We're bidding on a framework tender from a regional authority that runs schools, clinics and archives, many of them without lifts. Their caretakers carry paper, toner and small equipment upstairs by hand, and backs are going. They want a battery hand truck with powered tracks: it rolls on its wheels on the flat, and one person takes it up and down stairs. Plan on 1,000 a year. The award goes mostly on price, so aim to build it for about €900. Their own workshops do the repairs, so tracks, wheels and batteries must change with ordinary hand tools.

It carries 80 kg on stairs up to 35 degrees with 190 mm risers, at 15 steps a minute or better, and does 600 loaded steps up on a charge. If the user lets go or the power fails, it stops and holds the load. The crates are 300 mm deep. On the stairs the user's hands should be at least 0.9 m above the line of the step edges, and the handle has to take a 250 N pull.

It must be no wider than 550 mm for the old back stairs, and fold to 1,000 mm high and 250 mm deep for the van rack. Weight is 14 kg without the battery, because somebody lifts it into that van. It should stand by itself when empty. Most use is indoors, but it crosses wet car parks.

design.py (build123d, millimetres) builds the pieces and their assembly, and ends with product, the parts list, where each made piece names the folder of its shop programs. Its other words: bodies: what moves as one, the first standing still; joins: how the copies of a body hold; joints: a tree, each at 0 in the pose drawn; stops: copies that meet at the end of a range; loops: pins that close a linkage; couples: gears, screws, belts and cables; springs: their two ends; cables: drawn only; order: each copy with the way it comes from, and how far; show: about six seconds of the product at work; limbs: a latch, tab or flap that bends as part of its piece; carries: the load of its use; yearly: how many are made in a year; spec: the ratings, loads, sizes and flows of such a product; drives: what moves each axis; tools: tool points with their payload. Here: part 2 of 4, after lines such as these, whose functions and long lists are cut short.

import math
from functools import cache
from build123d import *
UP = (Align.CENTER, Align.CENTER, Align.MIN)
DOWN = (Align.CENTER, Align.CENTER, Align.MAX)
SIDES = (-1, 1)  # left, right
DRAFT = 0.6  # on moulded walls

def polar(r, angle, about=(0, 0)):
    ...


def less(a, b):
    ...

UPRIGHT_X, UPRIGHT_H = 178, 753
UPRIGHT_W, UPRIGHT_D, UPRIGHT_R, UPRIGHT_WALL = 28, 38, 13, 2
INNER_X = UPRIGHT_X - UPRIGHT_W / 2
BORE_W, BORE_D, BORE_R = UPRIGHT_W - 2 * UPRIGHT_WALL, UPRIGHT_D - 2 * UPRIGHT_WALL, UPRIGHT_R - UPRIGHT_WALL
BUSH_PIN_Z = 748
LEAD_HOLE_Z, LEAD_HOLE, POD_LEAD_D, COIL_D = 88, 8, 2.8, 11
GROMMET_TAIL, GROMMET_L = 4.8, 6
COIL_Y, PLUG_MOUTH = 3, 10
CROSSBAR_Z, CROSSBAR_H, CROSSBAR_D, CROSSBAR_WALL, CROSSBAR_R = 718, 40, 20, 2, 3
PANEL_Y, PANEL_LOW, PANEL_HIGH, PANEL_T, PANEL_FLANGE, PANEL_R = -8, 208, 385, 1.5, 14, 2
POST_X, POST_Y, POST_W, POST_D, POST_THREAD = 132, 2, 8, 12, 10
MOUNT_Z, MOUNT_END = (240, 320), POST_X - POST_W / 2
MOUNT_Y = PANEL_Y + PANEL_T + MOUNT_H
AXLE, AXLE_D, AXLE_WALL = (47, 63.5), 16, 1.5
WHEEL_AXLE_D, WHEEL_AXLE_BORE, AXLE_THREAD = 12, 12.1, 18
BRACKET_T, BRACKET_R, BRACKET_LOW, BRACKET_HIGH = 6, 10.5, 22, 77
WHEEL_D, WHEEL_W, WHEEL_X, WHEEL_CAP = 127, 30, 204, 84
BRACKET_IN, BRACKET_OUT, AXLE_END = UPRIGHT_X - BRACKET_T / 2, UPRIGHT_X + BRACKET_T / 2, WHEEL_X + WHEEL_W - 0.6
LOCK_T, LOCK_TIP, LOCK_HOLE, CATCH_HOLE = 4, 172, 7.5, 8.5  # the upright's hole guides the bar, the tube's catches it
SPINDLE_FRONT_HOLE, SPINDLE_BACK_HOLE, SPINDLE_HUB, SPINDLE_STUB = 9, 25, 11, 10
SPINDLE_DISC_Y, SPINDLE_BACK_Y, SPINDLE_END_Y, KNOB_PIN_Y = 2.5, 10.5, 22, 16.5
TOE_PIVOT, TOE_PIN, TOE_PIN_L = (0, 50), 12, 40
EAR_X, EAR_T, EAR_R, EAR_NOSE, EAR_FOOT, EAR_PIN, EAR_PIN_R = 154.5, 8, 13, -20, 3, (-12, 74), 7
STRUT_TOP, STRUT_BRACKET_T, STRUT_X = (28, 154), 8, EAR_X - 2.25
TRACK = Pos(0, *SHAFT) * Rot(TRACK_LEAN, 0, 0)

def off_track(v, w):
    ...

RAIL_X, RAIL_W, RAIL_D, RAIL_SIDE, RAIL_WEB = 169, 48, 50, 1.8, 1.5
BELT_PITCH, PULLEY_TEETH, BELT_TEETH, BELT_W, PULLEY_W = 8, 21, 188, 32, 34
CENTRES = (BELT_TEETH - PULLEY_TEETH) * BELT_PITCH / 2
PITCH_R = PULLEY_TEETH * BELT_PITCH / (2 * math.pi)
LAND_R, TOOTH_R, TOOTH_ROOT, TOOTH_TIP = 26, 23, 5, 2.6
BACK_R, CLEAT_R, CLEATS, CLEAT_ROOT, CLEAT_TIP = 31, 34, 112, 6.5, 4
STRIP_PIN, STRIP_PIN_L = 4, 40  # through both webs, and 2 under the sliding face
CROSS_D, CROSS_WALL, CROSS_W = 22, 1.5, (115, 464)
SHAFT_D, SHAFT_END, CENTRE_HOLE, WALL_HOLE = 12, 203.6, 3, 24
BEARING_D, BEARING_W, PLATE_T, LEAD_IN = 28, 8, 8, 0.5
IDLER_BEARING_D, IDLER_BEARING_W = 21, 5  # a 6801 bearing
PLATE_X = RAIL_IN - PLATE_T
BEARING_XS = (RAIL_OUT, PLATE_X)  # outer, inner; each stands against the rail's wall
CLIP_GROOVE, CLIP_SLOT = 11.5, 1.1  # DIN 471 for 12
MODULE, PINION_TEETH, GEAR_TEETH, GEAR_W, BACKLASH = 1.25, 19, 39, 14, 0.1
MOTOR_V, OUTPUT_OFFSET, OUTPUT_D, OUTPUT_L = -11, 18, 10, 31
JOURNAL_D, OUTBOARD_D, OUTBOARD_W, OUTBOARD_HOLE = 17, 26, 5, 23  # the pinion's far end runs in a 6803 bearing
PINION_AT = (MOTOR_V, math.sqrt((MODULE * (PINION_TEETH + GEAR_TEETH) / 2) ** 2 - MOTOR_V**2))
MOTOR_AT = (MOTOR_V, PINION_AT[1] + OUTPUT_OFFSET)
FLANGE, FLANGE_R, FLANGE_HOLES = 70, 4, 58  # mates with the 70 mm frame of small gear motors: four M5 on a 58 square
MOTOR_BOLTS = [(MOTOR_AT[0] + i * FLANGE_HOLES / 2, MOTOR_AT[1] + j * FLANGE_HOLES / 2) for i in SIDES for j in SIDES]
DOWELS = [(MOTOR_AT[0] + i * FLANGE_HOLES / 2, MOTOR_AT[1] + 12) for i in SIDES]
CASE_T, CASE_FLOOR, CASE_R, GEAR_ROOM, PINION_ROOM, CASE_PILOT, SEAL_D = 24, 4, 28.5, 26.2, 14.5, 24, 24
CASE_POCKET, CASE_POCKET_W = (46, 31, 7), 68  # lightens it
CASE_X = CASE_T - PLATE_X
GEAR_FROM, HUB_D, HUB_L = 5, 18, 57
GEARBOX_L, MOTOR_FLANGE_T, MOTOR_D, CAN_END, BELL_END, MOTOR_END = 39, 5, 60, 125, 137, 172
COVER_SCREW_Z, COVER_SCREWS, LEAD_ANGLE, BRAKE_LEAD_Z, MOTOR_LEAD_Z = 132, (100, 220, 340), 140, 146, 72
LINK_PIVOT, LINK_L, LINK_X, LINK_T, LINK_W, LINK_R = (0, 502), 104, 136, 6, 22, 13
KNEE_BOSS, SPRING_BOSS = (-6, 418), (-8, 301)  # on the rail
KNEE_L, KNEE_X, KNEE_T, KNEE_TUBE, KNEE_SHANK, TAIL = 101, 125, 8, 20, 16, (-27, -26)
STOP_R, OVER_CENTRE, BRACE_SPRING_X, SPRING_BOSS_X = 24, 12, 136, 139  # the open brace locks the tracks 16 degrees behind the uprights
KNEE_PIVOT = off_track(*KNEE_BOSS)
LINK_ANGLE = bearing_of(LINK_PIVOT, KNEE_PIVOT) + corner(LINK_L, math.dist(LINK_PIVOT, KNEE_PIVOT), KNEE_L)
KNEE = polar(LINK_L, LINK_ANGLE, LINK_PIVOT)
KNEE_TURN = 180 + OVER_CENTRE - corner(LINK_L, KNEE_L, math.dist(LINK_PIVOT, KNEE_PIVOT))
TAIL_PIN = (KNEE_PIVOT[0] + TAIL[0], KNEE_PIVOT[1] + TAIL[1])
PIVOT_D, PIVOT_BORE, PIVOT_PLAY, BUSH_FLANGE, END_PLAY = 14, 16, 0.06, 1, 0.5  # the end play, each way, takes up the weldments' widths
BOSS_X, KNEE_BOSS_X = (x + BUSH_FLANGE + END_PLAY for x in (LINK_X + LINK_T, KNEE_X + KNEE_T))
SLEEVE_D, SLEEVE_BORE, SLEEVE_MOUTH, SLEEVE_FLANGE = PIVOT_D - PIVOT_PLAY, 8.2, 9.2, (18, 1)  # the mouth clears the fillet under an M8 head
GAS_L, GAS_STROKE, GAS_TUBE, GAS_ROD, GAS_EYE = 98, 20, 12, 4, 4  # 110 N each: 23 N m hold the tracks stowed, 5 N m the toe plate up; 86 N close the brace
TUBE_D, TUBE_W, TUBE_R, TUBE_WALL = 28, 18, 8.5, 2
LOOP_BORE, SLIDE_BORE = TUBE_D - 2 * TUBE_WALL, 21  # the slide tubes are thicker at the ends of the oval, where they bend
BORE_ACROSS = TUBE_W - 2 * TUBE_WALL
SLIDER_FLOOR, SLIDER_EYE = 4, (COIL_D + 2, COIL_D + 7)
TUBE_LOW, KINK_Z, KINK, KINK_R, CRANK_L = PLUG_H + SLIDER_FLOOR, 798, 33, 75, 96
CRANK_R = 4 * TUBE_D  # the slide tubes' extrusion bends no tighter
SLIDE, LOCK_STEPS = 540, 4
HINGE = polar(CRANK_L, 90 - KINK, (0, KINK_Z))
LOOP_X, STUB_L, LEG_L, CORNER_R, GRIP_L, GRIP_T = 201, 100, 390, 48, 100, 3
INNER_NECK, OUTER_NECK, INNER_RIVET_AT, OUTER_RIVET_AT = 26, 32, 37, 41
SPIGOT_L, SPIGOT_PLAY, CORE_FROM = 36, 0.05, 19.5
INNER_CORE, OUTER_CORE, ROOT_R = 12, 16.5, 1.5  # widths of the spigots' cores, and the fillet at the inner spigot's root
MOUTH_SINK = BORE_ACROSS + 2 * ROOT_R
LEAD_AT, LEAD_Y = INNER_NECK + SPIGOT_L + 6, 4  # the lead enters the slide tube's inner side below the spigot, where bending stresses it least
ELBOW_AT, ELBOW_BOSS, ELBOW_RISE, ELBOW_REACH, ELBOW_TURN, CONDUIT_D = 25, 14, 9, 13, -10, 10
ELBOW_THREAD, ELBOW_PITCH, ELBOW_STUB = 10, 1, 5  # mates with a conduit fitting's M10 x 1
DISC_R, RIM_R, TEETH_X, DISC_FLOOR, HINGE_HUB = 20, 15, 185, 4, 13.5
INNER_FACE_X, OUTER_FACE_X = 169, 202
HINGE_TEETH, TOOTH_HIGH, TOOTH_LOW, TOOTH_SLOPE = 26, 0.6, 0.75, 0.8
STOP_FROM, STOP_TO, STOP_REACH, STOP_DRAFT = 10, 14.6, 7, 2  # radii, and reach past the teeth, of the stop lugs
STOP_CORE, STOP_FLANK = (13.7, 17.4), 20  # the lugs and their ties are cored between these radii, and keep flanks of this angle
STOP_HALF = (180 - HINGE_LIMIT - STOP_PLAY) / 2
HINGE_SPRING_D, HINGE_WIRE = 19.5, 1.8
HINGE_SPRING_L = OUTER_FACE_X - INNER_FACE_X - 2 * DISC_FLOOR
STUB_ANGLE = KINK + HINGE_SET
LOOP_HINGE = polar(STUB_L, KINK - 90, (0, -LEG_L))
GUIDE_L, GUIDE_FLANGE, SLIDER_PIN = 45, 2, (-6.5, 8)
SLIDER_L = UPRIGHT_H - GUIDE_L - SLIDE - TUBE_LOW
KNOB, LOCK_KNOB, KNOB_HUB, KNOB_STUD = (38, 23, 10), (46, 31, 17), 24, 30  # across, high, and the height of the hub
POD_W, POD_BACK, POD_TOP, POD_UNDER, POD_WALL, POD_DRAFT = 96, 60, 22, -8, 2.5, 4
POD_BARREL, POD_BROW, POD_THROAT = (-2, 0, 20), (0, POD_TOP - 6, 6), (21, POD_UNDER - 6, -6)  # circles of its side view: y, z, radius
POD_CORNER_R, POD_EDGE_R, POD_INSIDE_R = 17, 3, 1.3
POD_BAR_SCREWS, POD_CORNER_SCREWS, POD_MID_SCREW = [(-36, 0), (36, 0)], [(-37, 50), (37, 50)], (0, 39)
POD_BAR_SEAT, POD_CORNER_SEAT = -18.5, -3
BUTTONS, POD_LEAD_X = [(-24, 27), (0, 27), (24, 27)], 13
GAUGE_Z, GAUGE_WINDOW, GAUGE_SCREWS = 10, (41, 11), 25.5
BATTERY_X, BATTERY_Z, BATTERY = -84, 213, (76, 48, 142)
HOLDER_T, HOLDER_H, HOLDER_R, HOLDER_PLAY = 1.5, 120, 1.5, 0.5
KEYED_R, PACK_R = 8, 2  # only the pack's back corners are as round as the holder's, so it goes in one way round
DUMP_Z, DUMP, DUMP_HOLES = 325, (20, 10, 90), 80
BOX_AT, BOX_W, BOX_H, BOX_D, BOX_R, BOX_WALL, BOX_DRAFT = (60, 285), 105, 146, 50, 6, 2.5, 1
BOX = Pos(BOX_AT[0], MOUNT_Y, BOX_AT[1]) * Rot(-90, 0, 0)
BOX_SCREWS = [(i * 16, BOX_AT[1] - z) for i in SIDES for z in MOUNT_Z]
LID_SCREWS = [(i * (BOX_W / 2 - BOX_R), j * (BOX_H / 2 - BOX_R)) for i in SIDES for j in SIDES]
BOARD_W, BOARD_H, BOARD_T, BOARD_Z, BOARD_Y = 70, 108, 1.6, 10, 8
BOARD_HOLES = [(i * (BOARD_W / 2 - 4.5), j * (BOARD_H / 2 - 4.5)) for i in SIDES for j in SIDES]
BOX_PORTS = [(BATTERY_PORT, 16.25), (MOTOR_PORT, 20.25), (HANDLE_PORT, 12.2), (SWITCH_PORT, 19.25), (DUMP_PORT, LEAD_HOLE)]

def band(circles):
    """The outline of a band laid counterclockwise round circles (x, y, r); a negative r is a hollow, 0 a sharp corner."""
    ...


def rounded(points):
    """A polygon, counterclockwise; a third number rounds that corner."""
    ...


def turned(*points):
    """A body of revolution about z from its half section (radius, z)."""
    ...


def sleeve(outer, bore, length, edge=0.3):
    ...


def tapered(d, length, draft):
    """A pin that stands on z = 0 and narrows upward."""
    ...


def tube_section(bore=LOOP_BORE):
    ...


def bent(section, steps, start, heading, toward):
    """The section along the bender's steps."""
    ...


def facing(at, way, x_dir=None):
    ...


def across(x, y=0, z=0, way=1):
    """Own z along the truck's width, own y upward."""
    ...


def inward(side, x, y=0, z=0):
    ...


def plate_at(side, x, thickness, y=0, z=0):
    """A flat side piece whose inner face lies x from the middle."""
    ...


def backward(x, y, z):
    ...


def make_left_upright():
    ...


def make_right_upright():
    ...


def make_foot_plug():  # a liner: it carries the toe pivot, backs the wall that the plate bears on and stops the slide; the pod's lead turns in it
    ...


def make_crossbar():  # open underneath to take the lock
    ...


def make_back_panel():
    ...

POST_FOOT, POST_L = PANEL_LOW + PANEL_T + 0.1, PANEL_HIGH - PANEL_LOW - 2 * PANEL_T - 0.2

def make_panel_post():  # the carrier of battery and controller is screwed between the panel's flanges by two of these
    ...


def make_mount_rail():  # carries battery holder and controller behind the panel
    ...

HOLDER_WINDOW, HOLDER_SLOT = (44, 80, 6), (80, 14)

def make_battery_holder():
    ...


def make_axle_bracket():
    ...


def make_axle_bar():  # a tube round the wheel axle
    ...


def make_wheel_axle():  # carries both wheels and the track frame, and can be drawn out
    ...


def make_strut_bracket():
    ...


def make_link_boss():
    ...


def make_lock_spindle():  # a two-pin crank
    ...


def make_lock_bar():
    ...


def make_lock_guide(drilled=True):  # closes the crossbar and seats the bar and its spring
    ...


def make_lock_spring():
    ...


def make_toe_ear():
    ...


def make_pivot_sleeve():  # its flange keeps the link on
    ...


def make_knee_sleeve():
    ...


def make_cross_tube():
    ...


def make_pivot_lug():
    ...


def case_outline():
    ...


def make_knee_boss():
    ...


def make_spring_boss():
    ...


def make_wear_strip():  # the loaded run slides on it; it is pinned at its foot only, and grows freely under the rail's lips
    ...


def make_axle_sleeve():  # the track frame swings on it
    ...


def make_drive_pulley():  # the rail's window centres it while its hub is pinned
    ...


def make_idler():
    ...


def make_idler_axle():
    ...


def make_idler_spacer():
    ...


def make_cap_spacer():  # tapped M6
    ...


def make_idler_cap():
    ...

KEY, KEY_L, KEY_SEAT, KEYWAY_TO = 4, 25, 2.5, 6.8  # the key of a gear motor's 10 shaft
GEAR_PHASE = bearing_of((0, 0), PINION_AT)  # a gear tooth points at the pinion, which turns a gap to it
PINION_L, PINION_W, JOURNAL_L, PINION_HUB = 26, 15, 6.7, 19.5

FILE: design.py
def case_rooms():
    with BuildSketch() as rooms:
        Circle(GEAR_ROOM)
        with Locations(PINION_AT):
            Circle(PINION_ROOM)
        with Locations((MOTOR_V, CASE_POCKET_W)):
            RectangleRounded(*CASE_POCKET)
    return rooms.sketch


DOWEL_DEPTH = 9


def make_transfer_case():
    with BuildPart() as case:
        extrude(case_outline(), CASE_T, dir=(0, 0, 1))
        extrude(case_rooms(), CASE_T - CASE_FLOOR, dir=(0, 0, 1), mode=Mode.SUBTRACT)
        Hole(SEAL_D / 2)
        with Locations(PINION_AT):
            Hole(CASE_PILOT / 2)
        with Locations(*MOTOR_BOLTS):
            Hole(2.75)
        with Locations(*DOWELS):
            Cylinder(2.05, DOWEL_DEPTH, align=UP, mode=Mode.SUBTRACT)
    return case.part


# ================================================================ knee brace
def link_outline():
    with BuildSketch() as outline:
        Rectangle(LINK_L, LINK_W, align=(Align.MIN, Align.CENTER))
        with Locations((0, 0), (LINK_L, 0)):
            Circle(LINK_R)
        fillet(outline.vertices().filter_by(lambda p: abs(abs(p.Y) - LINK_W / 2) < 0.01), 6)
    return outline.sketch


def make_link():
    with BuildPart() as link:
        extrude(link_outline(), LINK_T, dir=(0, 0, 1))
        with Locations((0, 0), (LINK_L, 0)):
            Hole(PIVOT_BORE / 2)
        with Locations((LINK_L - STOP_R, 0)):
            Hole(3)  # M6
    return link.part


KNEE_EYE, KNEE_HOLE = less(KNEE, KNEE_PIVOT), KNEE_SHANK + 0.1


def knee_plate_outline():
    """It curves round the upper cross tube, and ends in the hook that stops the open brace."""
    tube, hook = less(off_track(0, CROSS_W[1]), KNEE_PIVOT), LINK_ANGLE + 180 - KNEE_TURN
    notch = polar(0.5, hook + 90, polar(STOP_R, hook, KNEE_EYE))
    return band([(0, 0, LINK_R), (tube[0] - CROSS_D / 2 + 20, tube[1], -20), (-32, 80, 29), (-26, 124, 11), (-32, 131, 4), (*notch, -5.5), (*KNEE_EYE, LINK_R),
                 (-31.5, 73.5, -7), (-2, 46, 32), (-19, 7, -4), (*TAIL, 8)])


def make_knee_plate():
    with BuildPart() as plate:
        extrude(knee_plate_outline(), KNEE_T, dir=(0, 0, 1))
        Hole(PIVOT_BORE / 2)
        with Locations(KNEE_EYE):
            Hole(KNEE_HOLE / 2)
        with Locations(TAIL):
            Hole(2)  # M4
    return plate.part


def make_knee_tube():
    return sleeve(KNEE_TUBE, KNEE_SHANK, 2 * KNEE_X, 0)


STUB_COLLAR = LINK_X - BUSH_FLANGE - KNEE_X - KNEE_T
STUB_CLIP, STUB_GROOVE = STUB_COLLAR + BUSH_FLANGE + LINK_T + 0.2, 13.4  # DIN 471 for 14
STUB_END, STUB_JOURNAL = STUB_CLIP + CLIP_SLOT + 1.2, SLEEVE_D / 2
STUB_PROFILE = [(STUB_JOURNAL - 0.2, STUB_END), (STUB_JOURNAL, STUB_END - 0.2), (STUB_JOURNAL, STUB_COLLAR), (KNEE_TUBE / 2, STUB_COLLAR), (KNEE_TUBE / 2, 0),
                (KNEE_SHANK / 2 - 0.05, 0), (KNEE_SHANK / 2 - 0.05, -15.5), (KNEE_SHANK / 2 - 0.55, -16)]


def make_knee_stub():
    with BuildPart() as stub:
        add(turned((0, STUB_END), *STUB_PROFILE, (0, STUB_PROFILE[-1][1])))
        add(Pos(0, 0, STUB_CLIP) * sleeve(PIVOT_D + 2, STUB_GROOVE, CLIP_SLOT, 0), mode=Mode.SUBTRACT)
    return stub.part


# ================================================================ handle
KINK_LEAD, CRANK_LEAD = (r * math.tan(math.radians(KINK / 2)) for r in (KINK_R, CRANK_R))
SLIDE_TUBE_STEPS = [("FEED", KINK_Z - TUBE_LOW - CRANK_LEAD), ("BEND", KINK, CRANK_R), ("FEED", CRANK_L - INNER_NECK - CRANK_LEAD)]
SLIDE_TUBE_START = ((0, 0, TUBE_LOW), (0, 0, 1), (0, 1, 0))
LEG_STEPS = [("FEED", STUB_L - OUTER_NECK - KINK_LEAD), ("BEND", KINK, KINK_R), ("FEED", LEG_L - KINK_LEAD - CORNER_R)]
BAR_STEPS = [("TURN", -90), ("BEND", 90, CORNER_R), ("FEED", 2 * (LOOP_X - CORNER_R)), ("BEND", 90, CORNER_R), ("TURN", 90)]
LOOP_STEPS = LEG_STEPS + BAR_STEPS + LEG_STEPS[::-1]
LOOP_START = ((-LOOP_X, *polar(OUTER_NECK, 90 + KINK, LOOP_HINGE)), (0, *polar(1, 90 + KINK)), (0, *polar(1, KINK)))
CRANK = facing((0, *HINGE), (1, 0, 0), (0, *polar(1, 270 - KINK)))  # where the inner hinge sits in the right slide tube
LEAD_PORT = Pos(LEAD_AT, LEAD_Y, -TUBE_W / 2)


def slide_tube_holes(side):
    rivet = polar(INNER_RIVET_AT, 270 - KINK, HINGE)
    holes = [(across(-side * TUBE_W / 2, 0, CROSSBAR_Z - k * SLIDE / LOCK_STEPS, side), CATCH_HOLE, 5) for k in range(LOCK_STEPS + 1)]
    holes += [(across(-TUBE_W / 2, *rivet), 4.1, TUBE_W), (across(-TUBE_W / 2, SLIDER_PIN[0], TUBE_LOW + SLIDER_PIN[1]), 4, TUBE_W)]
    return holes + [(CRANK * LEAD_PORT, LEAD_HOLE, 7)] * (side > 0)


def mouth_sinks():  # three countersinks side by side open a slide tube's mouth for the spigot's fillet
    return [CRANK * across(INNER_NECK, k * (SLIDE_BORE - BORE_ACROSS) / 2) for k in (-1, 0, 1)]


def slide_tube(side):
    with BuildPart() as tube:
        add(bent(tube_section(SLIDE_BORE), SLIDE_TUBE_STEPS, *SLIDE_TUBE_START))
        with Locations(*mouth_sinks()):
            Cone(MOUTH_SINK / 2, 0, MOUTH_SINK / 2, align=UP, mode=Mode.SUBTRACT)
        for place, d, depth in slide_tube_holes(side):
            with Locations(place):
                Cylinder(d / 2, depth, align=UP, mode=Mode.SUBTRACT)
    return tube.part


def make_left_slide_tube():
    return slide_tube(-1)


def make_right_slide_tube():
    return slide_tube(1)


def loop_holes():
    rivet = polar(OUTER_RIVET_AT, 90 + KINK, LOOP_HINGE)
    holes = [(inward(s, LOOP_X + TUBE_W / 2, *rivet), 4.1, TUBE_W) for s in SIDES]
    holes += [(Pos(x, y, -TUBE_W / 2), 3.7, TUBE_W) for x, y in POD_BAR_SCREWS]
    return holes + [(facing((POD_LEAD_X, TUBE_D / 2, 0), (0, -1, 0)), LEAD_HOLE, 7)]


def make_handle_loop():
    with BuildPart() as tube:
        add(bent(tube_section(), LOOP_STEPS, *LOOP_START))
        for place, d, depth in loop_holes():
            with Locations(place):
                Cylinder(d / 2, depth, align=UP, mode=Mode.SUBTRACT)
    return tube.part


def tube_room(tight, wide, play):
    """The drafted bore round the slide tube, from the height at which it has that play to its wide end."""
    play += abs(wide - tight) * math.tan(math.radians(DRAFT))
    with BuildPart() as room:
        with BuildSketch(Plane.XY.offset(wide)):
            RectangleRounded(TUBE_W + 2 * play, TUBE_D + 2 * play, TUBE_R + play)
        extrude(amount=tight - wide, taper=DRAFT)
    return room.part


def make_guide_bush(drilled=True):
    with BuildPart() as bush:
        with BuildSketch():
            RectangleRounded(UPRIGHT_W, UPRIGHT_D, UPRIGHT_R)
        extrude(amount=GUIDE_FLANGE)
        with BuildSketch():
            RectangleRounded(BORE_W - 0.2, BORE_D - 0.2, BORE_R - 0.1)
        extrude(amount=-GUIDE_L, taper=DRAFT)
        add(tube_room(GUIDE_FLANGE, -GUIDE_L, 0.2), mode=Mode.SUBTRACT)
        if drilled:
            with Locations(across(0, 0, CROSSBAR_Z - UPRIGHT_H)):
                Hole(CATCH_HOLE / 2)
            with Locations(across(0, 0, BUSH_PIN_Z - UPRIGHT_H)):
                Hole(1.55)
    return bush.part


def make_slider(drilled=True):  # guides the tube's foot and ends its travel both ways; its flared eye leads the coiled lead past the pin
    with BuildPart() as slider:
        for length in (SLIDER_L, -SLIDER_FLOOR):
            with BuildSketch():
                RectangleRounded(BORE_W - 0.5, BORE_D - 0.5, BORE_R - 0.25)
            extrude(amount=length, taper=DRAFT)
        add(tube_room(0, SLIDER_L, 0.05), mode=Mode.SUBTRACT)
        with Locations((0, COIL_Y, 0)):
            Cone(SLIDER_EYE[1] / 2, SLIDER_EYE[0] / 2, SLIDER_FLOOR, align=DOWN, mode=Mode.SUBTRACT)
        if drilled:
            with Locations(across(0, *SLIDER_PIN)):
                Hole(2)
    return slider.part


def face_tooth(z):
    """One tooth on the x axis; its flanks cross the pitch plane z along radii."""
    sections = []
    for r in (RIM_R - 1, DISC_R + 1):
        half = r * math.tan(math.pi / HINGE_TEETH / 2)
        low, high = half + TOOTH_LOW * TOOTH_SLOPE, half - TOOTH_HIGH * TOOTH_SLOPE
        sections.append(Wire.make_polygon([(r, -low, z - TOOTH_LOW), (r, low, z - TOOTH_LOW), (r, high, z + TOOTH_HIGH), (r, -high, z + TOOTH_HIGH)]))
    return Solid.make_loft(sections, ruled=True)


def spigot_core(neck, width):
    """The hollow of a hinge half's neck and spigot."""
    with BuildPart() as core:
        with BuildSketch(Plane.YZ.offset(neck + SPIGOT_L)):
            SlotOverall(width, 9.4)
        extrude(amount=CORE_FROM - neck - SPIGOT_L, taper=1)
    return core.part


def hinge_half(back, pitch_z, phase, bore, neck, tube_bore, core, rivet, drilled):
    """A toothed disc from its back to the pitch plane, cored round its hub. Its hollow spigot is parallel, and takes the tube's bending; the rivets only keep it in."""
    root, floor, hub = pitch_z - TOOTH_LOW, back + DISC_FLOOR, pitch_z - 3
    lean = math.tan(math.radians(1.5))
    rim = DISC_R - root * lean
    with BuildPart() as half:
        add(turned((0, back), (DISC_R + back * lean - 0.8, back), (DISC_R + back * lean, back + 0.8), (DISC_R, 0), (rim, root), (0, root)))
        with BuildSketch(Plane.YZ.offset(10)):
            SlotOverall(TUBE_D, TUBE_W)
        extrude(amount=neck - 10)
        if back > -TUBE_W / 2:  # the neck stands proud of the back, and ramps down to it
            with BuildSketch(Plane.XZ):
                Polygon((9, back), (9, -10), (23, -10), align=None)
            extrude(amount=TUBE_D, both=True, mode=Mode.SUBTRACT)
        else:  # the neck clears the other half's disc
            add(turned((0, root), (DISC_R + 0.6, root), (DISC_R + 0.9, root + 5), (0, root + 5)), mode=Mode.SUBTRACT)
        with BuildSketch(Plane.YZ.offset(neck)):
            SlotOverall(tube_bore - SPIGOT_PLAY, BORE_ACROSS - SPIGOT_PLAY)
        extrude(amount=SPIGOT_L)
        chamfer(half.faces().sort_by(Axis.X)[-1].edges(), LEAD_IN)
        with BuildPart(mode=Mode.PRIVATE) as teeth:
            with PolarLocations(0, HINGE_TEETH, start_angle=phase):
                add(face_tooth(pitch_z))
            add(turned((0, root), (rim, root), (rim - 0.1, root + 3), (0, root + 3)), mode=Mode.INTERSECT)
        add(teeth.part)
        wide = 2 * (pitch_z + 1 - floor) * lean
        cup = rounded([(0, hub), (HINGE_HUB / 2, hub), (HINGE_HUB / 2 + 2 * (hub - floor) * lean, floor, 0.5), (RIM_R - wide, floor, 1), (RIM_R, pitch_z + 1), (0, pitch_z + 1)])
        revolve(Plane.XZ * cup, Axis.Z, mode=Mode.SUBTRACT)
        add(spigot_core(neck, core), mode=Mode.SUBTRACT)
        if drilled:
            Hole(bore / 2)
            with Locations((rivet, 0, 0)):
                Hole(2.05)
        else:
            add(facing((0, 0, hub), (0, 0, -1)) * tapered(6.3, hub - back, 2.5), mode=Mode.SUBTRACT)
    return half.part


INNER_BACK, INNER_PITCH = INNER_FACE_X - UPRIGHT_X, TEETH_X - UPRIGHT_X
OUTER_BACK, OUTER_PITCH = LOOP_X - OUTER_FACE_X, LOOP_X - TEETH_X


def sector(inner, outer, half_angle, start, end, apex=(0, 0)):
    """A piece of a ring in a hinge half, opposite the neck; it narrows from the height start to end."""
    with BuildPart() as lug:
        with BuildSketch(Plane.XY.offset(start)):
            Circle(outer)
            Circle(inner, mode=Mode.SUBTRACT)
            Polygon(apex, *[polar(2 * outer, 180 + k * half_angle, apex) for k in (-1, 0, 1)], align=None, mode=Mode.INTERSECT)
        extrude(amount=end - start, taper=STOP_DRAFT)
    return lug.part


def with_stop(disc, back, pitch_z):
    """A hinge half with its lug, which reaches into the other half. The two lugs meet flat, for their flanks cross the pitch plane along radii."""
    floor, top = back + DISC_FLOOR, pitch_z + STOP_REACH
    apex = ((pitch_z - floor) * math.tan(math.radians(STOP_DRAFT)) / math.sin(math.radians(STOP_HALF)), 0)
    with BuildPart() as half:
        add(disc)
        add(sector(STOP_FROM, STOP_TO, STOP_HALF, floor, top, apex))
        add(sector(STOP_FROM + 1, RIM_R + 1.5, STOP_HALF - 1, floor, pitch_z - 1, apex))  # ties the lug to the rim
        add(sector(*STOP_CORE, STOP_HALF - STOP_FLANK, top, floor + 2), mode=Mode.SUBTRACT)
    return half.part


def make_inner_hinge(drilled=True):
    with BuildPart() as half:
        add(with_stop(hinge_half(INNER_BACK, INNER_PITCH, 0, 8.4, INNER_NECK, SLIDE_BORE, INNER_CORE, INNER_RIVET_AT, drilled), INNER_BACK, INNER_PITCH))
        shoulder = half.faces().filter_by(Axis.X).sort_by_distance((INNER_NECK, TUBE_D / 2, 0))[0]
        fillet(shoulder.inner_wires()[0].edges(), ROOT_R)
    return half.part


def outer_hinge(drilled=True):
    with BuildPart() as half:
        add(with_stop(hinge_half(OUTER_BACK, OUTER_PITCH, 180 / HINGE_TEETH, 8, OUTER_NECK, LOOP_BORE, OUTER_CORE, OUTER_RIVET_AT, drilled), OUTER_BACK, OUTER_PITCH))  # tapped M8
        with Locations(facing((ELBOW_AT, 0, OUTER_BACK), (0, 0, -1))):  # the elbow's seat
            add(tapered(ELBOW_BOSS - 0.2, TUBE_W / 2 + OUTER_BACK, 2))
        add(spigot_core(OUTER_NECK, OUTER_CORE), mode=Mode.SUBTRACT)
    return half.part


def make_left_outer_hinge():
    return outer_hinge()


def make_right_outer_hinge():  # the same casting, tapped for the elbow
    with BuildPart() as half:
        add(outer_hinge())
        with Locations((ELBOW_AT, 0, 0)):
            Cylinder(ELBOW_THREAD / 2, TUBE_W, align=DOWN, mode=Mode.SUBTRACT)
    return half.part


def make_hinge_spring():
    return sleeve(HINGE_SPRING_D, HINGE_SPRING_D - 2 * HINGE_WIRE, HINGE_SPRING_L, 0)


def pod_body(way, wall=0):
    """The outside of the pod's shell (way 1) or cover (-1), a barrel round the bar with a flat tail; with a wall, the room inside it."""
    barrel, throat, brow = ((y, z, r - wall) for y, z, r in (POD_BARREL, POD_THROAT, POD_BROW))
    x, back, r = POD_W / 2 - wall, POD_BACK - wall, POD_CORNER_R - wall
    with BuildPart() as body:
        extrude(rounded([(-x, -back), (x, -back), (x, back, r), (-x, back, r)]), 30, dir=(0, 0, way), taper=POD_DRAFT)
        side = band([barrel, throat, (back + 5, POD_UNDER + wall, 0), (back + 5, POD_TOP - wall, 0), brow])
        extrude(Plane.YZ * side, POD_W, both=True, mode=Mode.INTERSECT)
        walls = body.faces().filter_by(lambda f: abs(f.normal_at().Z - way * math.sin(math.radians(POD_DRAFT))) < 0.001)
        rim = [e for face in walls for e in face.edges() if abs(e.center().Z) > 0.1 and sum(e in other.edges() for other in walls) == 1]
        fillet(rim, POD_INSIDE_R if wall else POD_EDGE_R)
    return body.part


def pod_tube_room():
    with BuildPart() as room:
        with BuildSketch(Plane.YZ):
            RectangleRounded(TUBE_D + 0.2, TUBE_W, TUBE_R)
        extrude(amount=POD_W, both=True)
    return room.part


GAUGE = facing((0, POD_BACK - GAUGE_Z * math.tan(math.radians(POD_DRAFT)), GAUGE_Z), (0, *polar(1, POD_DRAFT)), (1, 0, 0))


def gauge_openings():
    """A slide draws them straight back."""
    with BuildPart() as openings:
        with BuildSketch(Plane((GAUGE * Pos(0, 0, -POD_WALL / 2)).position, x_dir=(1, 0, 0), z_dir=(0, 1, 0))):
            RectangleRounded(*GAUGE_WINDOW, 1)
            with Locations((-GAUGE_SCREWS, 0), (GAUGE_SCREWS, 0)):
                Circle(1.45)
        extrude(amount=POD_WALL, both=True)
    return openings.part


def make_pod_shell():
    ceiling = POD_TOP - POD_WALL
    with BuildPart() as shell:
        add(pod_body(1))
        add(pod_body(1, POD_WALL), mode=Mode.SUBTRACT)
        for places, foot, d, pilot in ((POD_BAR_SCREWS, TUBE_W / 2, 7, 2.8), (POD_CORNER_SCREWS + [POD_MID_SCREW], 0, 6, 2.3)):
            with Locations(*[(x, y, foot) for x, y in places]):
                add(tapered(d, ceiling - foot + 0.5, -0.6))
                add(tapered(pilot + 0.15, ceiling - foot, 0.5), mode=Mode.SUBTRACT)
        add(pod_tube_room(), mode=Mode.SUBTRACT)
        with Locations(*[(x, y, ceiling) for x, y in BUTTONS]):
            Cylinder(6.1, POD_WALL, align=UP, mode=Mode.SUBTRACT)
        add(gauge_openings(), mode=Mode.SUBTRACT)
    return shell.part


def pod_sinks():
    """The recesses for the screw heads, in the cover's outside."""
    return [facing((x, y, z), (0, 0, -1)) * tapered(d, 10, -1) for places, z, d in ((POD_BAR_SCREWS, POD_BAR_SEAT, 7), (POD_CORNER_SCREWS, POD_CORNER_SEAT, 5.8)) for x, y in places]


def make_pod_cover():
    with BuildPart() as cover:
        add(pod_body(-1))
        add(pod_body(-1, POD_WALL), mode=Mode.SUBTRACT)
        for places, top, floor, d, hole in ((POD_BAR_SCREWS, -TUBE_W / 2, -POD_BARREL[2], 8.4, 3.8), (POD_CORNER_SCREWS, 0, POD_UNDER, 9.4, 3.2), ([POD_MID_SCREW], 0, POD_UNDER, 7, 3.2)):
            with Locations(*[facing((x, y, top), (0, 0, -1)) for x, y in places]):
                add(tapered(d, top - floor - POD_WALL + 0.5, -1))
                add(tapered(hole + 0.2, top - floor, DRAFT), mode=Mode.SUBTRACT)
        add(pod_sinks(), mode=Mode.SUBTRACT)
        add(pod_tube_room(), mode=Mode.SUBTRACT)
    return cover.part


# ================================================================ controller
def box_body(wall=0):
    with BuildPart() as body:
        with BuildSketch(Plane.XY.offset(BOX_D)):
            RectangleRounded(BOX_W - 2 * wall, BOX_H - 2 * wall, BOX_R - wall)
        extrude(amount=wall - BOX_D, taper=BOX_DRAFT)
        fillet(body.edges().group_by(Axis.Z)[0], 3.5 - wall)
    return body.part


def box_cores():
    """They hollow the corner columns from underneath."""
    return [Pos(x, y, 0) * tapered(4.4, BOX_D - 16, DRAFT) for x, y in LID_SCREWS]

def make_controller_box(drilled=True):
    with BuildPart() as box:
        add(box_body())
        add(box_body(BOX_WALL), mode=Mode.SUBTRACT)
        with Locations(*[facing((x, y, BOX_D), (0, 0, -1)) for x, y in LID_SCREWS]):
            add(tapered(8, BOX_D - BOX_WALL + 0.5, -DRAFT))
            add(tapered(2.95, 14, DRAFT), mode=Mode.SUBTRACT)
        add(box_cores(), mode=Mode.SUBTRACT)
        with Locations(*[facing((x, y + BOARD_Y, BOARD_Z), (0, 0, -1)) for x, y in BOARD_HOLES]):
            add(tapered(6, BOARD_Z - BOX_WALL + 0.5, -1))
            add(tapered(2.4, BOARD_Z - BOX_WALL, DRAFT), mode=Mode.SUBTRACT)
        with Locations(*BOX_SCREWS):
            Hole(2.25)
        for place, d in BOX_PORTS * drilled:
            with Locations(place):
                Cylinder(d / 2, 2 * BOX_WALL + 1, mode=Mode.SUBTRACT)
    return box.part


def lid_plate():
    with BuildPart() as plate:
        with BuildSketch():
            RectangleRounded(BOX_W, BOX_H, BOX_R)
        extrude(amount=BOX_WALL, taper=2)
    return plate.part


def make_controller_lid():
    with BuildPart() as lid:
        add(lid_plate())
        with BuildSketch():  # lips that locate it
            with GridLocations(BOX_W - 2 * BOX_WALL - 2, 0, 2, 1):
                Rectangle(1.5, BOX_H - 30)
            with GridLocations(0, BOX_H - 2 * BOX_WALL - 2, 1, 2):
                Rectangle(BOX_W - 30, 1.5)
        extrude(amount=-2.5, taper=2)
        with Locations(*LID_SCREWS):
            Hole(1.9)
    return lid.part


GASKET_T = 1


def make_lid_gasket():  # drawn as squeezed between rim and lid; it rings the screws too
    with BuildPart() as gasket:
        with BuildSketch():
            RectangleRounded(BOX_W, BOX_H, BOX_R)
            RectangleRounded(BOX_W - 2 * BOX_WALL, BOX_H - 2 * BOX_WALL, BOX_R - BOX_WALL, mode=Mode.SUBTRACT)
            with Locations(*LID_SCREWS):
                Circle(4)
                Circle(1.9, mode=Mode.SUBTRACT)
        extrude(amount=GASKET_T)
    return gasket.part


def make_controller_board():
    with BuildPart() as board:
        with BuildSketch():
            Rectangle(BOARD_W, BOARD_H)
            with Locations(*BOARD_HOLES):
                Circle(1.6, mode=Mode.SUBTRACT)
        extrude(amount=BOARD_T)
    return board.part


# ================================================================ bought units
WHEEL_SLEEVE_D = 15


def make_wheel():
    r, cap, bore = WHEEL_D / 2, WHEEL_CAP / 2, WHEEL_SLEEVE_D / 2 + 0.05
    half = [(r, 1, 11.5), (r, WHEEL_W - 5, 11.5), (cap + 0.8, WHEEL_W - 5), (cap + 0.8, WHEEL_W - 7), (cap, WHEEL_W - 7), (cap - 0.5, WHEEL_W - 5.5), (20, WHEEL_W - 0.4, 80), (bore, WHEEL_W - 0.4),
            (bore, 0.4), (24, 0.4, 80), (cap - 0.5, 2.2), (cap, 3), (cap + 0.8, 3), (cap + 0.8, 1)]
    with BuildPart() as wheel:
        revolve(Plane.XZ * rounded(half), Axis.Z)
    return wheel.part


def make_wheel_sleeve():
    return sleeve(WHEEL_SLEEVE_D, WHEEL_AXLE_BORE, WHEEL_W)


def belt_point(s, r):
    """The point s along the pitch line, counterclockwise from under the drive pulley, at the radius r."""
    quarter = math.pi * PITCH_R / 2
    lap, s = divmod(s + quarter, CENTRES + 2 * quarter)
    x, y = polar(r, math.degrees(s / PITCH_R) - 180) if s < 2 * quarter else (r, s - 2 * quarter)
    return (-x, CENTRES - y) if lap % 2 else (x, y)


def belt_outline():
    cleat = BELT_TEETH * BELT_PITCH / CLEATS
    edges = []
    for s in ((k + 0.5) * cleat for k in range(CLEATS)):
        points = [belt_point(s + u / 2, r) for u, r in ((-CLEAT_ROOT, BACK_R), (-CLEAT_TIP, CLEAT_R), (CLEAT_TIP, CLEAT_R), (CLEAT_ROOT, BACK_R))]
        edges += [Edge.make_line(a, b) for a, b in zip(points, points[1:])]
        a, b, c = (belt_point(s + u, BACK_R) for u in (CLEAT_ROOT / 2, cleat / 2, cleat - CLEAT_ROOT / 2))
        edges.append(Edge.make_line(a, c) if a[0] == b[0] == c[0] else Edge.make_three_point_arc(a, b, c))
    return Wire(edges)


def belt_opening():
    tooth = ((-TOOTH_ROOT, LAND_R), (-TOOTH_TIP, TOOTH_R), (TOOTH_TIP, TOOTH_R), (TOOTH_ROOT, LAND_R))
    return Wire.make_polygon([belt_point(k * BELT_PITCH + u / 2, r) for k in range(BELT_TEETH) for u, r in tooth])


def make_belt():  # a corded timing belt with nylon-faced teeth and a cleated back, as sold for stair climbers
    with BuildPart() as belt:
        extrude(Face(belt_outline(), [belt_opening()]), BELT_W, dir=(0, 0, 1), clean=False)
    return belt.part


def gas_eye():
    with BuildPart() as eye:
        Cylinder(5.5, GAS_EYE)
        Box(11, 8, GAS_EYE, align=(Align.MIN, Align.CENTER, Align.CENTER))
        Hole(2.55)
    return eye.part


def make_gas_spring_tube():
    r = GAS_TUBE / 2
    with BuildPart() as tube:
        add(gas_eye())
        add(across(0) * turned((0, 10), (1.9, 10), (r, 14), (r, 48), (r - 0.4, 49), (r, 50), (r, 59), (r - 1, 60), (GAS_ROD / 2 + 0.05, 60), (GAS_ROD / 2 + 0.05, 15), (0, 15)))
    return tube.part


def make_gas_spring_rod():
    with BuildPart() as rod:
        add(gas_eye())
        add(across(0) * turned((0, 10), (1.9, 10), (3.4, 12), (3.4, 16), (GAS_ROD / 2, 16), (GAS_ROD / 2, 60), (0, 60)))
    return rod.part


def star_grip(d, height, hub_height):
    with BuildPart() as knob:
        with BuildSketch(Plane.XY.offset(hub_height)) as star:
            Circle(d / 2)
            with PolarLocations(d * 0.58, 7, start_angle=-90 + 180 / 7):
                Circle(d * 0.16, mode=Mode.SUBTRACT)
            fillet(star.vertices(), 2.5)
        extrude(amount=height - hub_height)
        with Locations((0, 0, height - 1.6 * d)):
            Sphere(1.6 * d, mode=Mode.INTERSECT)
        fillet(knob.faces().sort_by(Axis.Z)[-1].edges(), 1.2)
        Cylinder(KNOB_HUB / 2, hub_height, align=UP)
    return knob.part


def make_hinge_knob():
    with BuildPart() as knob:
        add(star_grip(*KNOB))
        Cylinder(4.5, 15, align=UP, mode=Mode.SUBTRACT)
    return knob.part


def make_hinge_stud():
    return turned((0, 15), (4.5, 15), (4.5, 0), (4, 0), (4, 0.75 - KNOB_STUD), (3.25, -KNOB_STUD), (0, -KNOB_STUD))


def make_lock_knob():
    with BuildPart() as knob:
        add(star_grip(*LOCK_KNOB))
        Cylinder(SPINDLE_STUB / 2 + 0.02, 14, align=UP, mode=Mode.SUBTRACT)
        with Locations(across(0, 0, KNOB_PIN_Y - SPINDLE_BACK_Y)):
            Hole(1.5)
    return knob.part


def make_conduit_elbow():  # its body swivels on the threaded stub, and its nut grips the conduit's ribs
    r, nut = CONDUIT_D / 2 + 0.4, 6
    with BuildPart() as elbow:
        add(turned((0, 0), (0, -ELBOW_STUB), (ELBOW_THREAD / 2 - 0.5, -ELBOW_STUB), (ELBOW_THREAD / 2, 0.5 - ELBOW_STUB), (ELBOW_THREAD / 2, 0)))
        Cylinder(r, ELBOW_RISE, align=UP)
        with Locations((0, 0, ELBOW_RISE)):
            Sphere(r)
        with Locations(across(0, 0, ELBOW_RISE)):
            Cylinder(r - 0.2, ELBOW_REACH, align=UP)
        for place, height in ((Pos(), 3), (across(ELBOW_REACH - nut, 0, ELBOW_RISE), nut)):
            with BuildSketch(Plane(place)):
                RegularPolygon(r + 0.6, 6, major_radius=False)
            extrude(amount=height)
        with Locations((0, 0, -ELBOW_STUB)):
            Cylinder(3, ELBOW_STUB + ELBOW_RISE + 3, align=UP, mode=Mode.SUBTRACT)
        with Locations(across(0, 0, ELBOW_RISE)):
            Cylinder(3.5, ELBOW_REACH, align=UP, mode=Mode.SUBTRACT)
    return elbow.part


def make_grommet():  # grips the lead, and its tail lines the hole behind the wall
    r, bore, tail = LEAD_HOLE / 2, POD_LEAD_D / 2, GROMMET_TAIL / 2
    return turned((bore, 1.2), (r + 1.5, 1.2), (r + 1.5, 0), (r + 0.04, 0), (r + 0.04, -2.6), (r - 0.4, -3), (tail, -3), (tail, 0.5 - GROMMET_L), (tail - 0.4, -GROMMET_L), (bore, -GROMMET_L))


def make_grip():  # drawn as stretched over the tube, which it grips
    steps = [("FEED", GRIP_L - CORNER_R), ("TURN", 90), ("BEND", 90, CORNER_R), ("FEED", LOOP_X - CORNER_R - POD_W / 2 - 0.2)]
    with BuildSketch() as section:
        RectangleRounded(TUBE_D + 2 * GRIP_T, TUBE_W + 2 * GRIP_T, TUBE_R + GRIP_T)
        RectangleRounded(TUBE_D, TUBE_W, TUBE_R, mode=Mode.SUBTRACT)
    with BuildPart() as grip:
        add(bent(section.sketch, steps, (LOOP_X, 0, -GRIP_L), (0, 0, 1), (0, 1, 0)))
    return grip.part


# The gear motor: z runs from the gearbox's mounting face toward the brake.
FLANGE_BOLTS = [less(p, MOTOR_AT) for p in MOTOR_BOLTS]
CAN_FROM = GEARBOX_L + MOTOR_FLANGE_T
PINION_Z = -CASE_FLOOR - 0.5 - PINION_L
PINION_PHASE = GEAR_PHASE + 180 + 180 / PINION_TEETH


def on_can(angle, z, r=MOTOR_D / 2):
    return facing((*polar(r, angle), z), (*polar(1, angle), 0), (0, 0, 1))


def make_gearbox():
    with BuildPart() as housing:
        with BuildSketch():
            RectangleRounded(FLANGE, FLANGE, FLANGE_R)
            with Locations(*FLANGE_BOLTS):
                Circle(2.75, mode=Mode.SUBTRACT)
        extrude(amount=GEARBOX_L)
        with Locations((0, 0, 10)):
            Cylinder(32, GEARBOX_L, align=UP, mode=Mode.SUBTRACT)
        with Locations((0, -OUTPUT_OFFSET)):
            Cylinder(CASE_PILOT / 2 - 0.02, CASE_FLOOR - 1, align=DOWN)
            Hole(OUTPUT_D / 2 + 0.03)
    return housing.part


def make_gearbox_shaft():
    r, collar, wheel = OUTPUT_D / 2, PINION_Z + PINION_L, OUTPUT_OFFSET - 4.5
    with BuildPart() as shaft:
        add(turned((0, -OUTPUT_L), (r - LEAD_IN, -OUTPUT_L), (r, LEAD_IN - OUTPUT_L), (r, collar), (r + 2.5, collar), (r + 2.5, 0.8 - CASE_FLOOR), (r, 0.8 - CASE_FLOOR),
                   (r, 10.2), (wheel, 10.2), (wheel, 24), (0, 24)))
        with BuildSketch(Plane.YZ.offset(r - KEY_SEAT)):
            with Locations((0, PINION_Z + PINION_L / 2)):
                SlotOverall(KEY_L, KEY - 0.02, rotation=90)
        extrude(amount=KEY, mode=Mode.SUBTRACT)
    return shaft.part


def make_motor():
    r = MOTOR_D / 2
    with BuildPart() as motor:
        with BuildSketch(Plane.XY.offset(GEARBOX_L)):
            RectangleRounded(FLANGE, FLANGE, FLANGE_R)
            with Locations(*FLANGE_BOLTS):
                Circle(2.75, mode=Mode.SUBTRACT)
        extrude(amount=MOTOR_FLANGE_T)
        chamfer(motor.faces().sort_by(Axis.Z)[-1].outer_wire().edges(), 1)
        add(turned((0, CAN_FROM), (r, CAN_FROM), (r, CAN_END - 9), (r - 0.5, CAN_END - 8.5), (r, CAN_END - 8), (r, CAN_END), (r - 1.05, CAN_END), (r - 1.05, BELL_END), (0, BELL_END)))
        with Locations((0, 0, CAN_FROM + 4)):
            Cylinder(20.5, CAN_END - CAN_FROM - 6, align=UP, mode=Mode.SUBTRACT)
        Hole(4.03)
        with Locations(on_can(LEAD_ANGLE, MOTOR_LEAD_Z)):
            Cylinder(4.5, 4)
        with Locations(*[on_can(a, COVER_SCREW_Z) for a in COVER_SCREWS]):
            Cylinder(1.5, 8, align=DOWN, mode=Mode.SUBTRACT)
    return motor.part


def make_motor_rotor():
    return turned((0, 12), (4, 12), (4, CAN_FROM + 4.3), (7, CAN_FROM + 4.3), (20, CAN_FROM + 12), (20, CAN_END - 22), (10, CAN_END - 16), (10, CAN_END - 2.3), (4, CAN_END - 2.3),
                  (4, BELL_END + 12), (0, BELL_END + 12))


def make_brake():
    with BuildPart() as brake:
        add(Pos(0, 0, BELL_END + 5.15) * sleeve(56, 15, 24, 0.5))
        with Locations((0, 0, BELL_END)):
            with PolarLocations(24, 3, start_angle=90):
                Cylinder(2.75, 6, align=UP)
    return brake.part


def make_brake_disc():
    return turned((4, BELL_END + 0.05), (20, BELL_END + 0.05), (20, BELL_END + 5.05), (7, BELL_END + 5.05), (7, BELL_END + 10), (4, BELL_END + 10))


def make_brake_cover():
    with BuildPart() as cover:
        with Locations((0, 0, CAN_END)):
            Cylinder(MOTOR_D / 2, MOTOR_END - CAN_END, align=UP)
        fillet(cover.edges().group_by(Axis.Z)[-1], 2)
        with Locations(on_can(LEAD_ANGLE, BRAKE_LEAD_Z)):
            add(Pos(0, 0, -1) * sleeve(10, 4.5, 4, 1))
            Cylinder(2.25, 4, mode=Mode.SUBTRACT)
        with Locations((0, 0, CAN_END)):
            Cylinder(MOTOR_D / 2 - 1, MOTOR_END - CAN_END - 1.2, align=UP, mode=Mode.SUBTRACT)
        with Locations(*[on_can(a, COVER_SCREW_Z) for a in COVER_SCREWS]):
            Cylinder(1.6, 4, mode=Mode.SUBTRACT)
    return cover.part


LATCH_L, LATCH_T, CHARGE_AT = 32, 2.4, (-20, 24)


def make_battery():  # its latch clicks under the top of the holder's window; it is charged through a socket of its own
    x, back, catch = BATTERY[0] / 2, BATTERY[1], (HOLDER_H + HOLDER_WINDOW[1]) / 2 - 0.3
    barb = back + HOLDER_PLAY + 0.8
    with BuildPart() as pack:
        extrude(rounded([(x, 0, PACK_R), (x, back, KEYED_R), (-x, back, KEYED_R), (-x, 0, PACK_R)]), BATTERY[2], dir=(0, 0, 1))
        fillet(pack.edges().group_by(Axis.Z)[0] + pack.edges().group_by(Axis.Z)[-1], 1.5)
        with Locations((0, back, catch - LATCH_L)):
            Box(24, 10, LATCH_L + 3, align=UP, mode=Mode.SUBTRACT)
        with BuildSketch(Plane.YZ):
            Polygon((back - LATCH_T, catch - LATCH_L), (back, catch - LATCH_L), (back, catch - 8), (barb, catch - 1), (barb, catch), (back - LATCH_T, catch), align=None)
        extrude(amount=10, both=True)
        with Locations((*CHARGE_AT, BATTERY[2])):
            add(sleeve(6, 2.1, 9, 0).translate((0, 0, -9)), mode=Mode.SUBTRACT)  # barrel socket 5.5 x 2.1
    return pack.part


def make_dump_resistor():
    wide, high, long = DUMP
    with BuildPart() as resistor:
        Box(wide, long, 2, align=UP)
        Box(wide, long - 22, high, align=UP)
        with Locations(*[(0, s * DUMP_HOLES / 2) for s in SIDES]):
            Hole(2.25)
    return resistor.part


def make_gauge():
    with BuildPart() as gauge:
        Box(58, 15, 7, align=DOWN)
        with BuildSketch():
            RectangleRounded(GAUGE_WINDOW[0] - 0.6, GAUGE_WINDOW[1] - 0.6, 1)
        extrude(amount=POD_WALL - 1)
        with Locations((-GAUGE_SCREWS, 0), (GAUGE_SCREWS, 0)):
            Hole(1.25)
    return gauge.part


def push_button(d, depth):
    r = d / 2
    with BuildPart() as button:
        add(turned((0, 3.5), (r - 1.8, 3.5), (r - 1.5, 3.2), (r - 1.5, 1.5), (r + 0.3, 1.5), (r + 1, 0.7), (r + 1, 0), (r, 0), (r, -12), (r - 1, -12), (r - 1, -depth), (0, -depth)))
        with Locations((-2.5, 0, -depth), (2.5, 0, -depth)):
            Box(0.5, 2.2, 5, align=DOWN)
    return button.part


def panel_nut(d, flats):
    with BuildPart() as nut:
        with BuildSketch():
            RegularPolygon(flats / 2, 6, major_radius=False)
            Circle(d / 2, mode=Mode.SUBTRACT)
        extrude(amount=-3)
    return nut.part


def panel_socket(d):
    r = d / 2
    with BuildPart() as socket:
        add(turned((0, 1), (r - 1.5, 1), (r - 1.5, 10), (r, 10), (r, 2), (r + 1.5, 2), (r + 1.5, 0), (r, 0), (r, -8), (r - 2, -8), (r - 2, -11), (0, -11)))
        with Locations((0, r - 1.5, 2)):
            Box(2.2, 1.4, 8, align=UP, mode=Mode.SUBTRACT)  # keyway
    return socket.part


PLUG_L = 32


def cable_plug(d):
    r = d / 2
    with BuildPart() as plug:
        add(turned((0, 1), (r - 1.6, 1), (r - 1.6, 10), (r, 10), (r, 3), (r + 1.5, 3), (r + 1.5, 13), (r, 14), (r, 22), (r - 2.5, 26), (r - 2.5, PLUG_L), (0, PLUG_L)))
        with Locations((0, r - 1.6, 2.5)):
            Box(1.8, 1.2, 7.5, align=UP)  # key
    return plug.part


# ================================================================ standard parts
def screw(d, length, head, drive, depth):
    """A screw with the head's half section from the shank up, and a socket of that size across flats or a cross."""
    with BuildPart() as body:
        add(turned((0, head[-1][1]), *head[::-1], (d / 2, 0.1 * d - length), (0.4 * d, -length), (0, -length)))
        with BuildSketch(Plane.XY.offset(head[-1][1])):
            if drive:
                RegularPolygon(drive / 2, 6, major_radius=False)
            else:
                Rectangle(d, d / 5)
                Rectangle(d / 5, d)
        extrude(amount=-depth, mode=Mode.SUBTRACT)
    return body.part


@cache
def cap_screw(d, length):  # ISO 4762
    r, drive = {5: (4.25, 4), 6: (5, 5)}[d]
    return screw(d, length, [(d / 2, 0), (r, 0), (r, 0.9 * d), (0.9 * r, d)], drive, d / 2)


def dome(r, rim, top, height):
    return [(r, 0), (r, rim)] + [(top + (r - top) * math.cos(a) ** 1.3, rim + (height - rim) * math.sin(a) ** 1.3) for a in (0.5, 1)] + [(top, height)]


@cache
def button_screw(d, length):  # ISO 7380
    r, drive = {4: (3.8, 2.5), 8: (7, 5)}[d]
    return screw(d, length, [(d / 2, 0)] + dome(r, 0.08 * d, 0.62 * drive, 0.55 * d), drive, 0.33 * d)


WHEEL_BOLT_L = 16


def make_wheel_bolt():  # ISO 7380-2, M8
    return screw(8, WHEEL_BOLT_L, [(4, 0), (8.9, 0), (8.9, 0.8), (8.6, 1.1)] + dome(6.7, 1.1, 3.1, 4.4)[1:], 5, 2.6)


@cache
def pan_screw(d, length):  # ISO 7045, and tapping screws
    r, height = {2.5: (2.5, 2.1), 2.9: (2.75, 2.4), 3: (2.8, 2.4), 3.5: (3.3, 2.9)}[d]
    return screw(d, length, [(d / 2, 0)] + dome(r, 0.45 * height, 0.6 * r, height), 0, height / 2)


def make_spindle_screw():  # ISO 4017
    with BuildPart() as bolt:
        with BuildSketch():
            RegularPolygon(5, 6, major_radius=False)
        extrude(amount=4)
        add(turned((0, 0), (5.8, 0), (5.8, 3.4), (4.9, 4), (0, 4)), mode=Mode.INTERSECT)
        add(turned((0, 0), (3, 0), (3, -9.4), (2.4, -10), (0, -10)))
    return bolt.part


def make_shoulder_screw():
    with BuildPart() as body:
        add(turned((0, 10), (4.1, 10), (4.5, 9.6), (4.5, 6), (2.5, 6), (2.5, 0), (1.5, 0), (1.5, -2), (2, -2), (2, -7.6), (1.6, -8), (0, -8)))
        with BuildSketch(Plane.XY.offset(10)):
            RegularPolygon(1.25, 6, major_radius=False)
        extrude(amount=-2, mode=Mode.SUBTRACT)
    return body.part


def flanged_bush(bore, length, flange, play=0):
    r, inside = bore / 2, (bore + play) / 2
    return turned((inside, BUSH_FLANGE), (flange / 2, BUSH_FLANGE), (flange / 2, 0), (r + 1, 0), (r + 1, BUSH_FLANGE + 0.8 - length), (r + 0.55, BUSH_FLANGE - length), (inside, BUSH_FLANGE - length))


def spring_pin(d, length):  # drawn as squeezed into its hole
    with BuildPart() as pin:
        add(Pos(0, 0, -length / 2) * sleeve(d, 0.6 * d, length, 0.1 * d))
        Box(0.12 * d, d, length, align=(Align.CENTER, Align.MAX, Align.CENTER), mode=Mode.SUBTRACT)
    return pin.part


def dowel(d, length):
    with BuildPart() as pin:
        Cylinder(d / 2, length, align=UP)
        chamfer(pin.edges().filter_by(GeomType.CIRCLE), 0.1 * d)
    return pin.part


def make_rivet():
    grip = 4.85
    return turned((0, 0.6), (1.2, 0.6), (1.2, 1.7), (2.8, 1.35), (4.2, 0.6), (4.2, 0), (2, 0), (2, -grip), (2.9, -grip - 0.8), (2.9, -grip - 1.4), (1.8, -grip - 2.2), (0, -grip - 2.2))


def circlip(groove):
    r = groove / 2
    with BuildPart() as ring:
        with BuildSketch():
            with Locations((0, 0.36)):
                Circle(r + 1.45)
            with Locations((0, -r - 0.45)):
                Rectangle(r + 4.25, 4.4)
            Circle(r + 3.3, mode=Mode.INTERSECT)
            Circle(r, mode=Mode.SUBTRACT)
            Rectangle(0.57 * r, 12, align=(Align.CENTER, Align.MAX), mode=Mode.SUBTRACT)
            with Locations(*[(s * 0.58 * r, -r - 0.75) for s in SIDES]):
                Circle(0.8, mode=Mode.SUBTRACT)
        extrude(amount=1)
    return ring.part


def make_key():
    with BuildPart() as key:
        with BuildSketch():
            SlotOverall(KEY_L, KEY)
        extrude(amount=KEY)
    return key.part


def make_shaft_seal():
    return turned((SEAL_D / 2, 0), (SEAL_D / 2, CASE_FLOOR), (HUB_D / 2 + 0.6, CASE_FLOOR), (HUB_D / 2, 1.5), (HUB_D / 2 + 0.7, 0.5), (HUB_D / 2 + 1.4, 2.8), (SEAL_D / 2 - 1, 2.8), (SEAL_D / 2 - 1, 0))


# ================================================================ places
MOTOR = TRACK * across(CASE_X, *MOTOR_AT)
OUTPUT = TRACK * across(CASE_X, *PINION_AT) * Rot(0, 0, PINION_PHASE)
STOP_AT = polar(LINK_L - STOP_R, LINK_ANGLE, LINK_PIVOT)
SPRING_FOOT = off_track(*SPRING_BOSS)
GAS_SPRINGS = [(s * x, foot, top) for x, foot, top in ((STRUT_X, EAR_PIN, STRUT_TOP), (BRACE_SPRING_X, SPRING_FOOT, TAIL_PIN)) for s in SIDES]
SHAFT_BEARINGS = [TRACK * plate_at(s, x, BEARING_W) for s in SIDES for x in BEARING_XS]
OUTBOARD = TRACK * across(-PLATE_X - OUTBOARD_W, *PINION_AT)
IDLER_BEARINGS = [TRACK * plate_at(s, x, IDLER_BEARING_W, 0, CENTRES) for s in SIDES for x in (RAIL_X + BELT_W / 2 - IDLER_BEARING_W, RAIL_X - BELT_W / 2)]
CAPS = [TRACK * across(s * RAIL_X + way * RAIL_W / 2, 0, CENTRES, way) for s in SIDES for way in (s, -s)]
INNER_HALVES = [facing((s * UPRIGHT_X, *HINGE), (s, 0, 0), (0, *polar(1, 270 - KINK))) for s in SIDES]
OUTER_HALVES = [facing((s * LOOP_X, *HINGE), (-s, 0, 0), (0, *polar(1, 90 - STUB_ANGLE))) for s in SIDES]
LEAD_ENTRY = INNER_HALVES[1] * LEAD_PORT * Rot(180, 0, 0)
ELBOW = facing((LOOP_X + TUBE_W / 2, *polar(ELBOW_AT, 90 - STUB_ANGLE, HINGE)), (1, 0, 0), (0, *polar(1, -STUB_ANGLE - ELBOW_TURN)))
LOCK_BARS = [Pos(0, 0, CROSSBAR_Z) * Rot(0, 90 - 90 * s, 0) for s in SIDES]
SPINDLE = backward(0, 0, CROSSBAR_Z)
DUMP_AT = backward(POST_X, POST_Y + POST_D / 2, DUMP_Z)
BOARD = BOX * Pos(0, BOARD_Y, BOARD_Z)
FLIP = Rot(180, 0, 0)

if __name__ == "__main__":
    foot_plug, mount_rail, axle_bracket, strut_bracket, link_boss = make_foot_plug(), make_mount_rail(), make_axle_bracket(), make_strut_bracket(), make_link_boss()
    lock_bar, lock_guide, lock_spring, toe_ear, toe_pin = make_lock_bar(), make_lock_guide(), make_lock_spring(), make_toe_ear(), dowel(TOE_PIN, TOE_PIN_L)
    cross_tube, pivot_lug, knee_boss, spring_boss, wear_strip = make_cross_tube(), make_pivot_lug(), make_knee_boss(), make_spring_boss(), make_wear_strip()
    belt, drive_pulley, idler, idler_axle, idler_spacer = make_belt(), make_drive_pulley(), make_idler(), make_idler_axle(), make_idler_spacer()
    cap_spacer, idler_cap, axle_sleeve, link, knee_plate = make_cap_spacer(), make_idler_cap(), make_axle_sleeve(), make_link(), make_knee_plate()
    knee_stub, pivot_sleeve, guide_bush, slider, hinge_spring = make_knee_stub(), make_pivot_sleeve(), make_guide_bush(), make_slider(), make_hinge_spring()
    inner_hinge, hinge_knob, hinge_stud, grip = make_inner_hinge(), make_hinge_knob(), make_hinge_stud(), make_grip()
    wheel, wheel_sleeve, gas_tube, gas_rod, rivet = make_wheel(), make_wheel_sleeve(), make_gas_spring_tube(), make_gas_spring_rod(), make_rivet()
    inner_ring, outer_ring = sleeve(17.1, SHAFT_D, BEARING_W, 0), sleeve(BEARING_D, 17.7, BEARING_W)
    idler_inner_ring, idler_outer_ring = sleeve(14.9, SHAFT_D, IDLER_BEARING_W, 0), sleeve(IDLER_BEARING_D, 15.5, IDLER_BEARING_W)
    pivot_bush, toe_bush, lug_bush = flanged_bush(PIVOT_D, 7, 22), flanged_bush(TOE_PIN, EAR_T + BUSH_FLANGE, 20, PIVOT_PLAY), flanged_bush(AXLE_D, 9, 24)
    panel_post, wheel_bolt, strip_pin = make_panel_post(), make_wheel_bolt(), spring_pin(STRIP_PIN, STRIP_PIN_L)
    shoulder_screw, knee_sleeve = make_shoulder_screw(), make_knee_sleeve()
    shaft_clip, link_clip, grommet = circlip(CLIP_GROOVE), circlip(STUB_GROOVE), make_grommet()
    button, button_nut = push_button(12, 18), panel_nut(12, 14)
    assembly = Compound(children=[
        Pos(-UPRIGHT_X, 0, 0) * make_left_upright(),  # Left upright-1
        Pos(UPRIGHT_X, 0, 0) * make_right_upright(),  # Right upright-1
        *[Pos(s * UPRIGHT_X, 0, 0) * foot_plug for s in SIDES],  # Foot plug
        Pos(0, 0, CROSSBAR_Z) * make_crossbar(),  # Crossbar-1
        Pos(0, PANEL_Y, PANEL_LOW) * make_back_panel(),  # Back panel-1
        *[Pos(s * POST_X, POST_Y, POST_FOOT) * panel_post for s in SIDES],  # Panel post
        *[facing((s * POST_X, POST_Y, z), (0, 0, way)) * button_screw(4, 10) for z, way in ((PANEL_LOW, -1), (PANEL_HIGH, 1)) for s in SIDES],  # Panel screw
        *[Pos(0, MOUNT_Y, z) * mount_rail for z in MOUNT_Z],  # Mount rail
        Pos(BATTERY_X, MOUNT_Y, BATTERY_Z) * make_battery_holder(),  # Battery holder-1
        *[plate_at(s, BRACKET_IN, BRACKET_T) * axle_bracket for s in SIDES],  # Axle bracket
        across(-BRACKET_IN, *AXLE) * make_axle_bar(),  # Axle bar-1
        across(0, *AXLE) * make_wheel_axle(),  # Wheel axle-1
        *[plate_at(s, INNER_X - STRUT_BRACKET_T, STRUT_BRACKET_T) * strut_bracket for s in SIDES],  # Strut bracket
        *[inward(s, BOSS_X, *LINK_PIVOT) * link_boss for s in SIDES],  # Link boss
        SPINDLE * make_lock_spindle(),  # Lock spindle-1
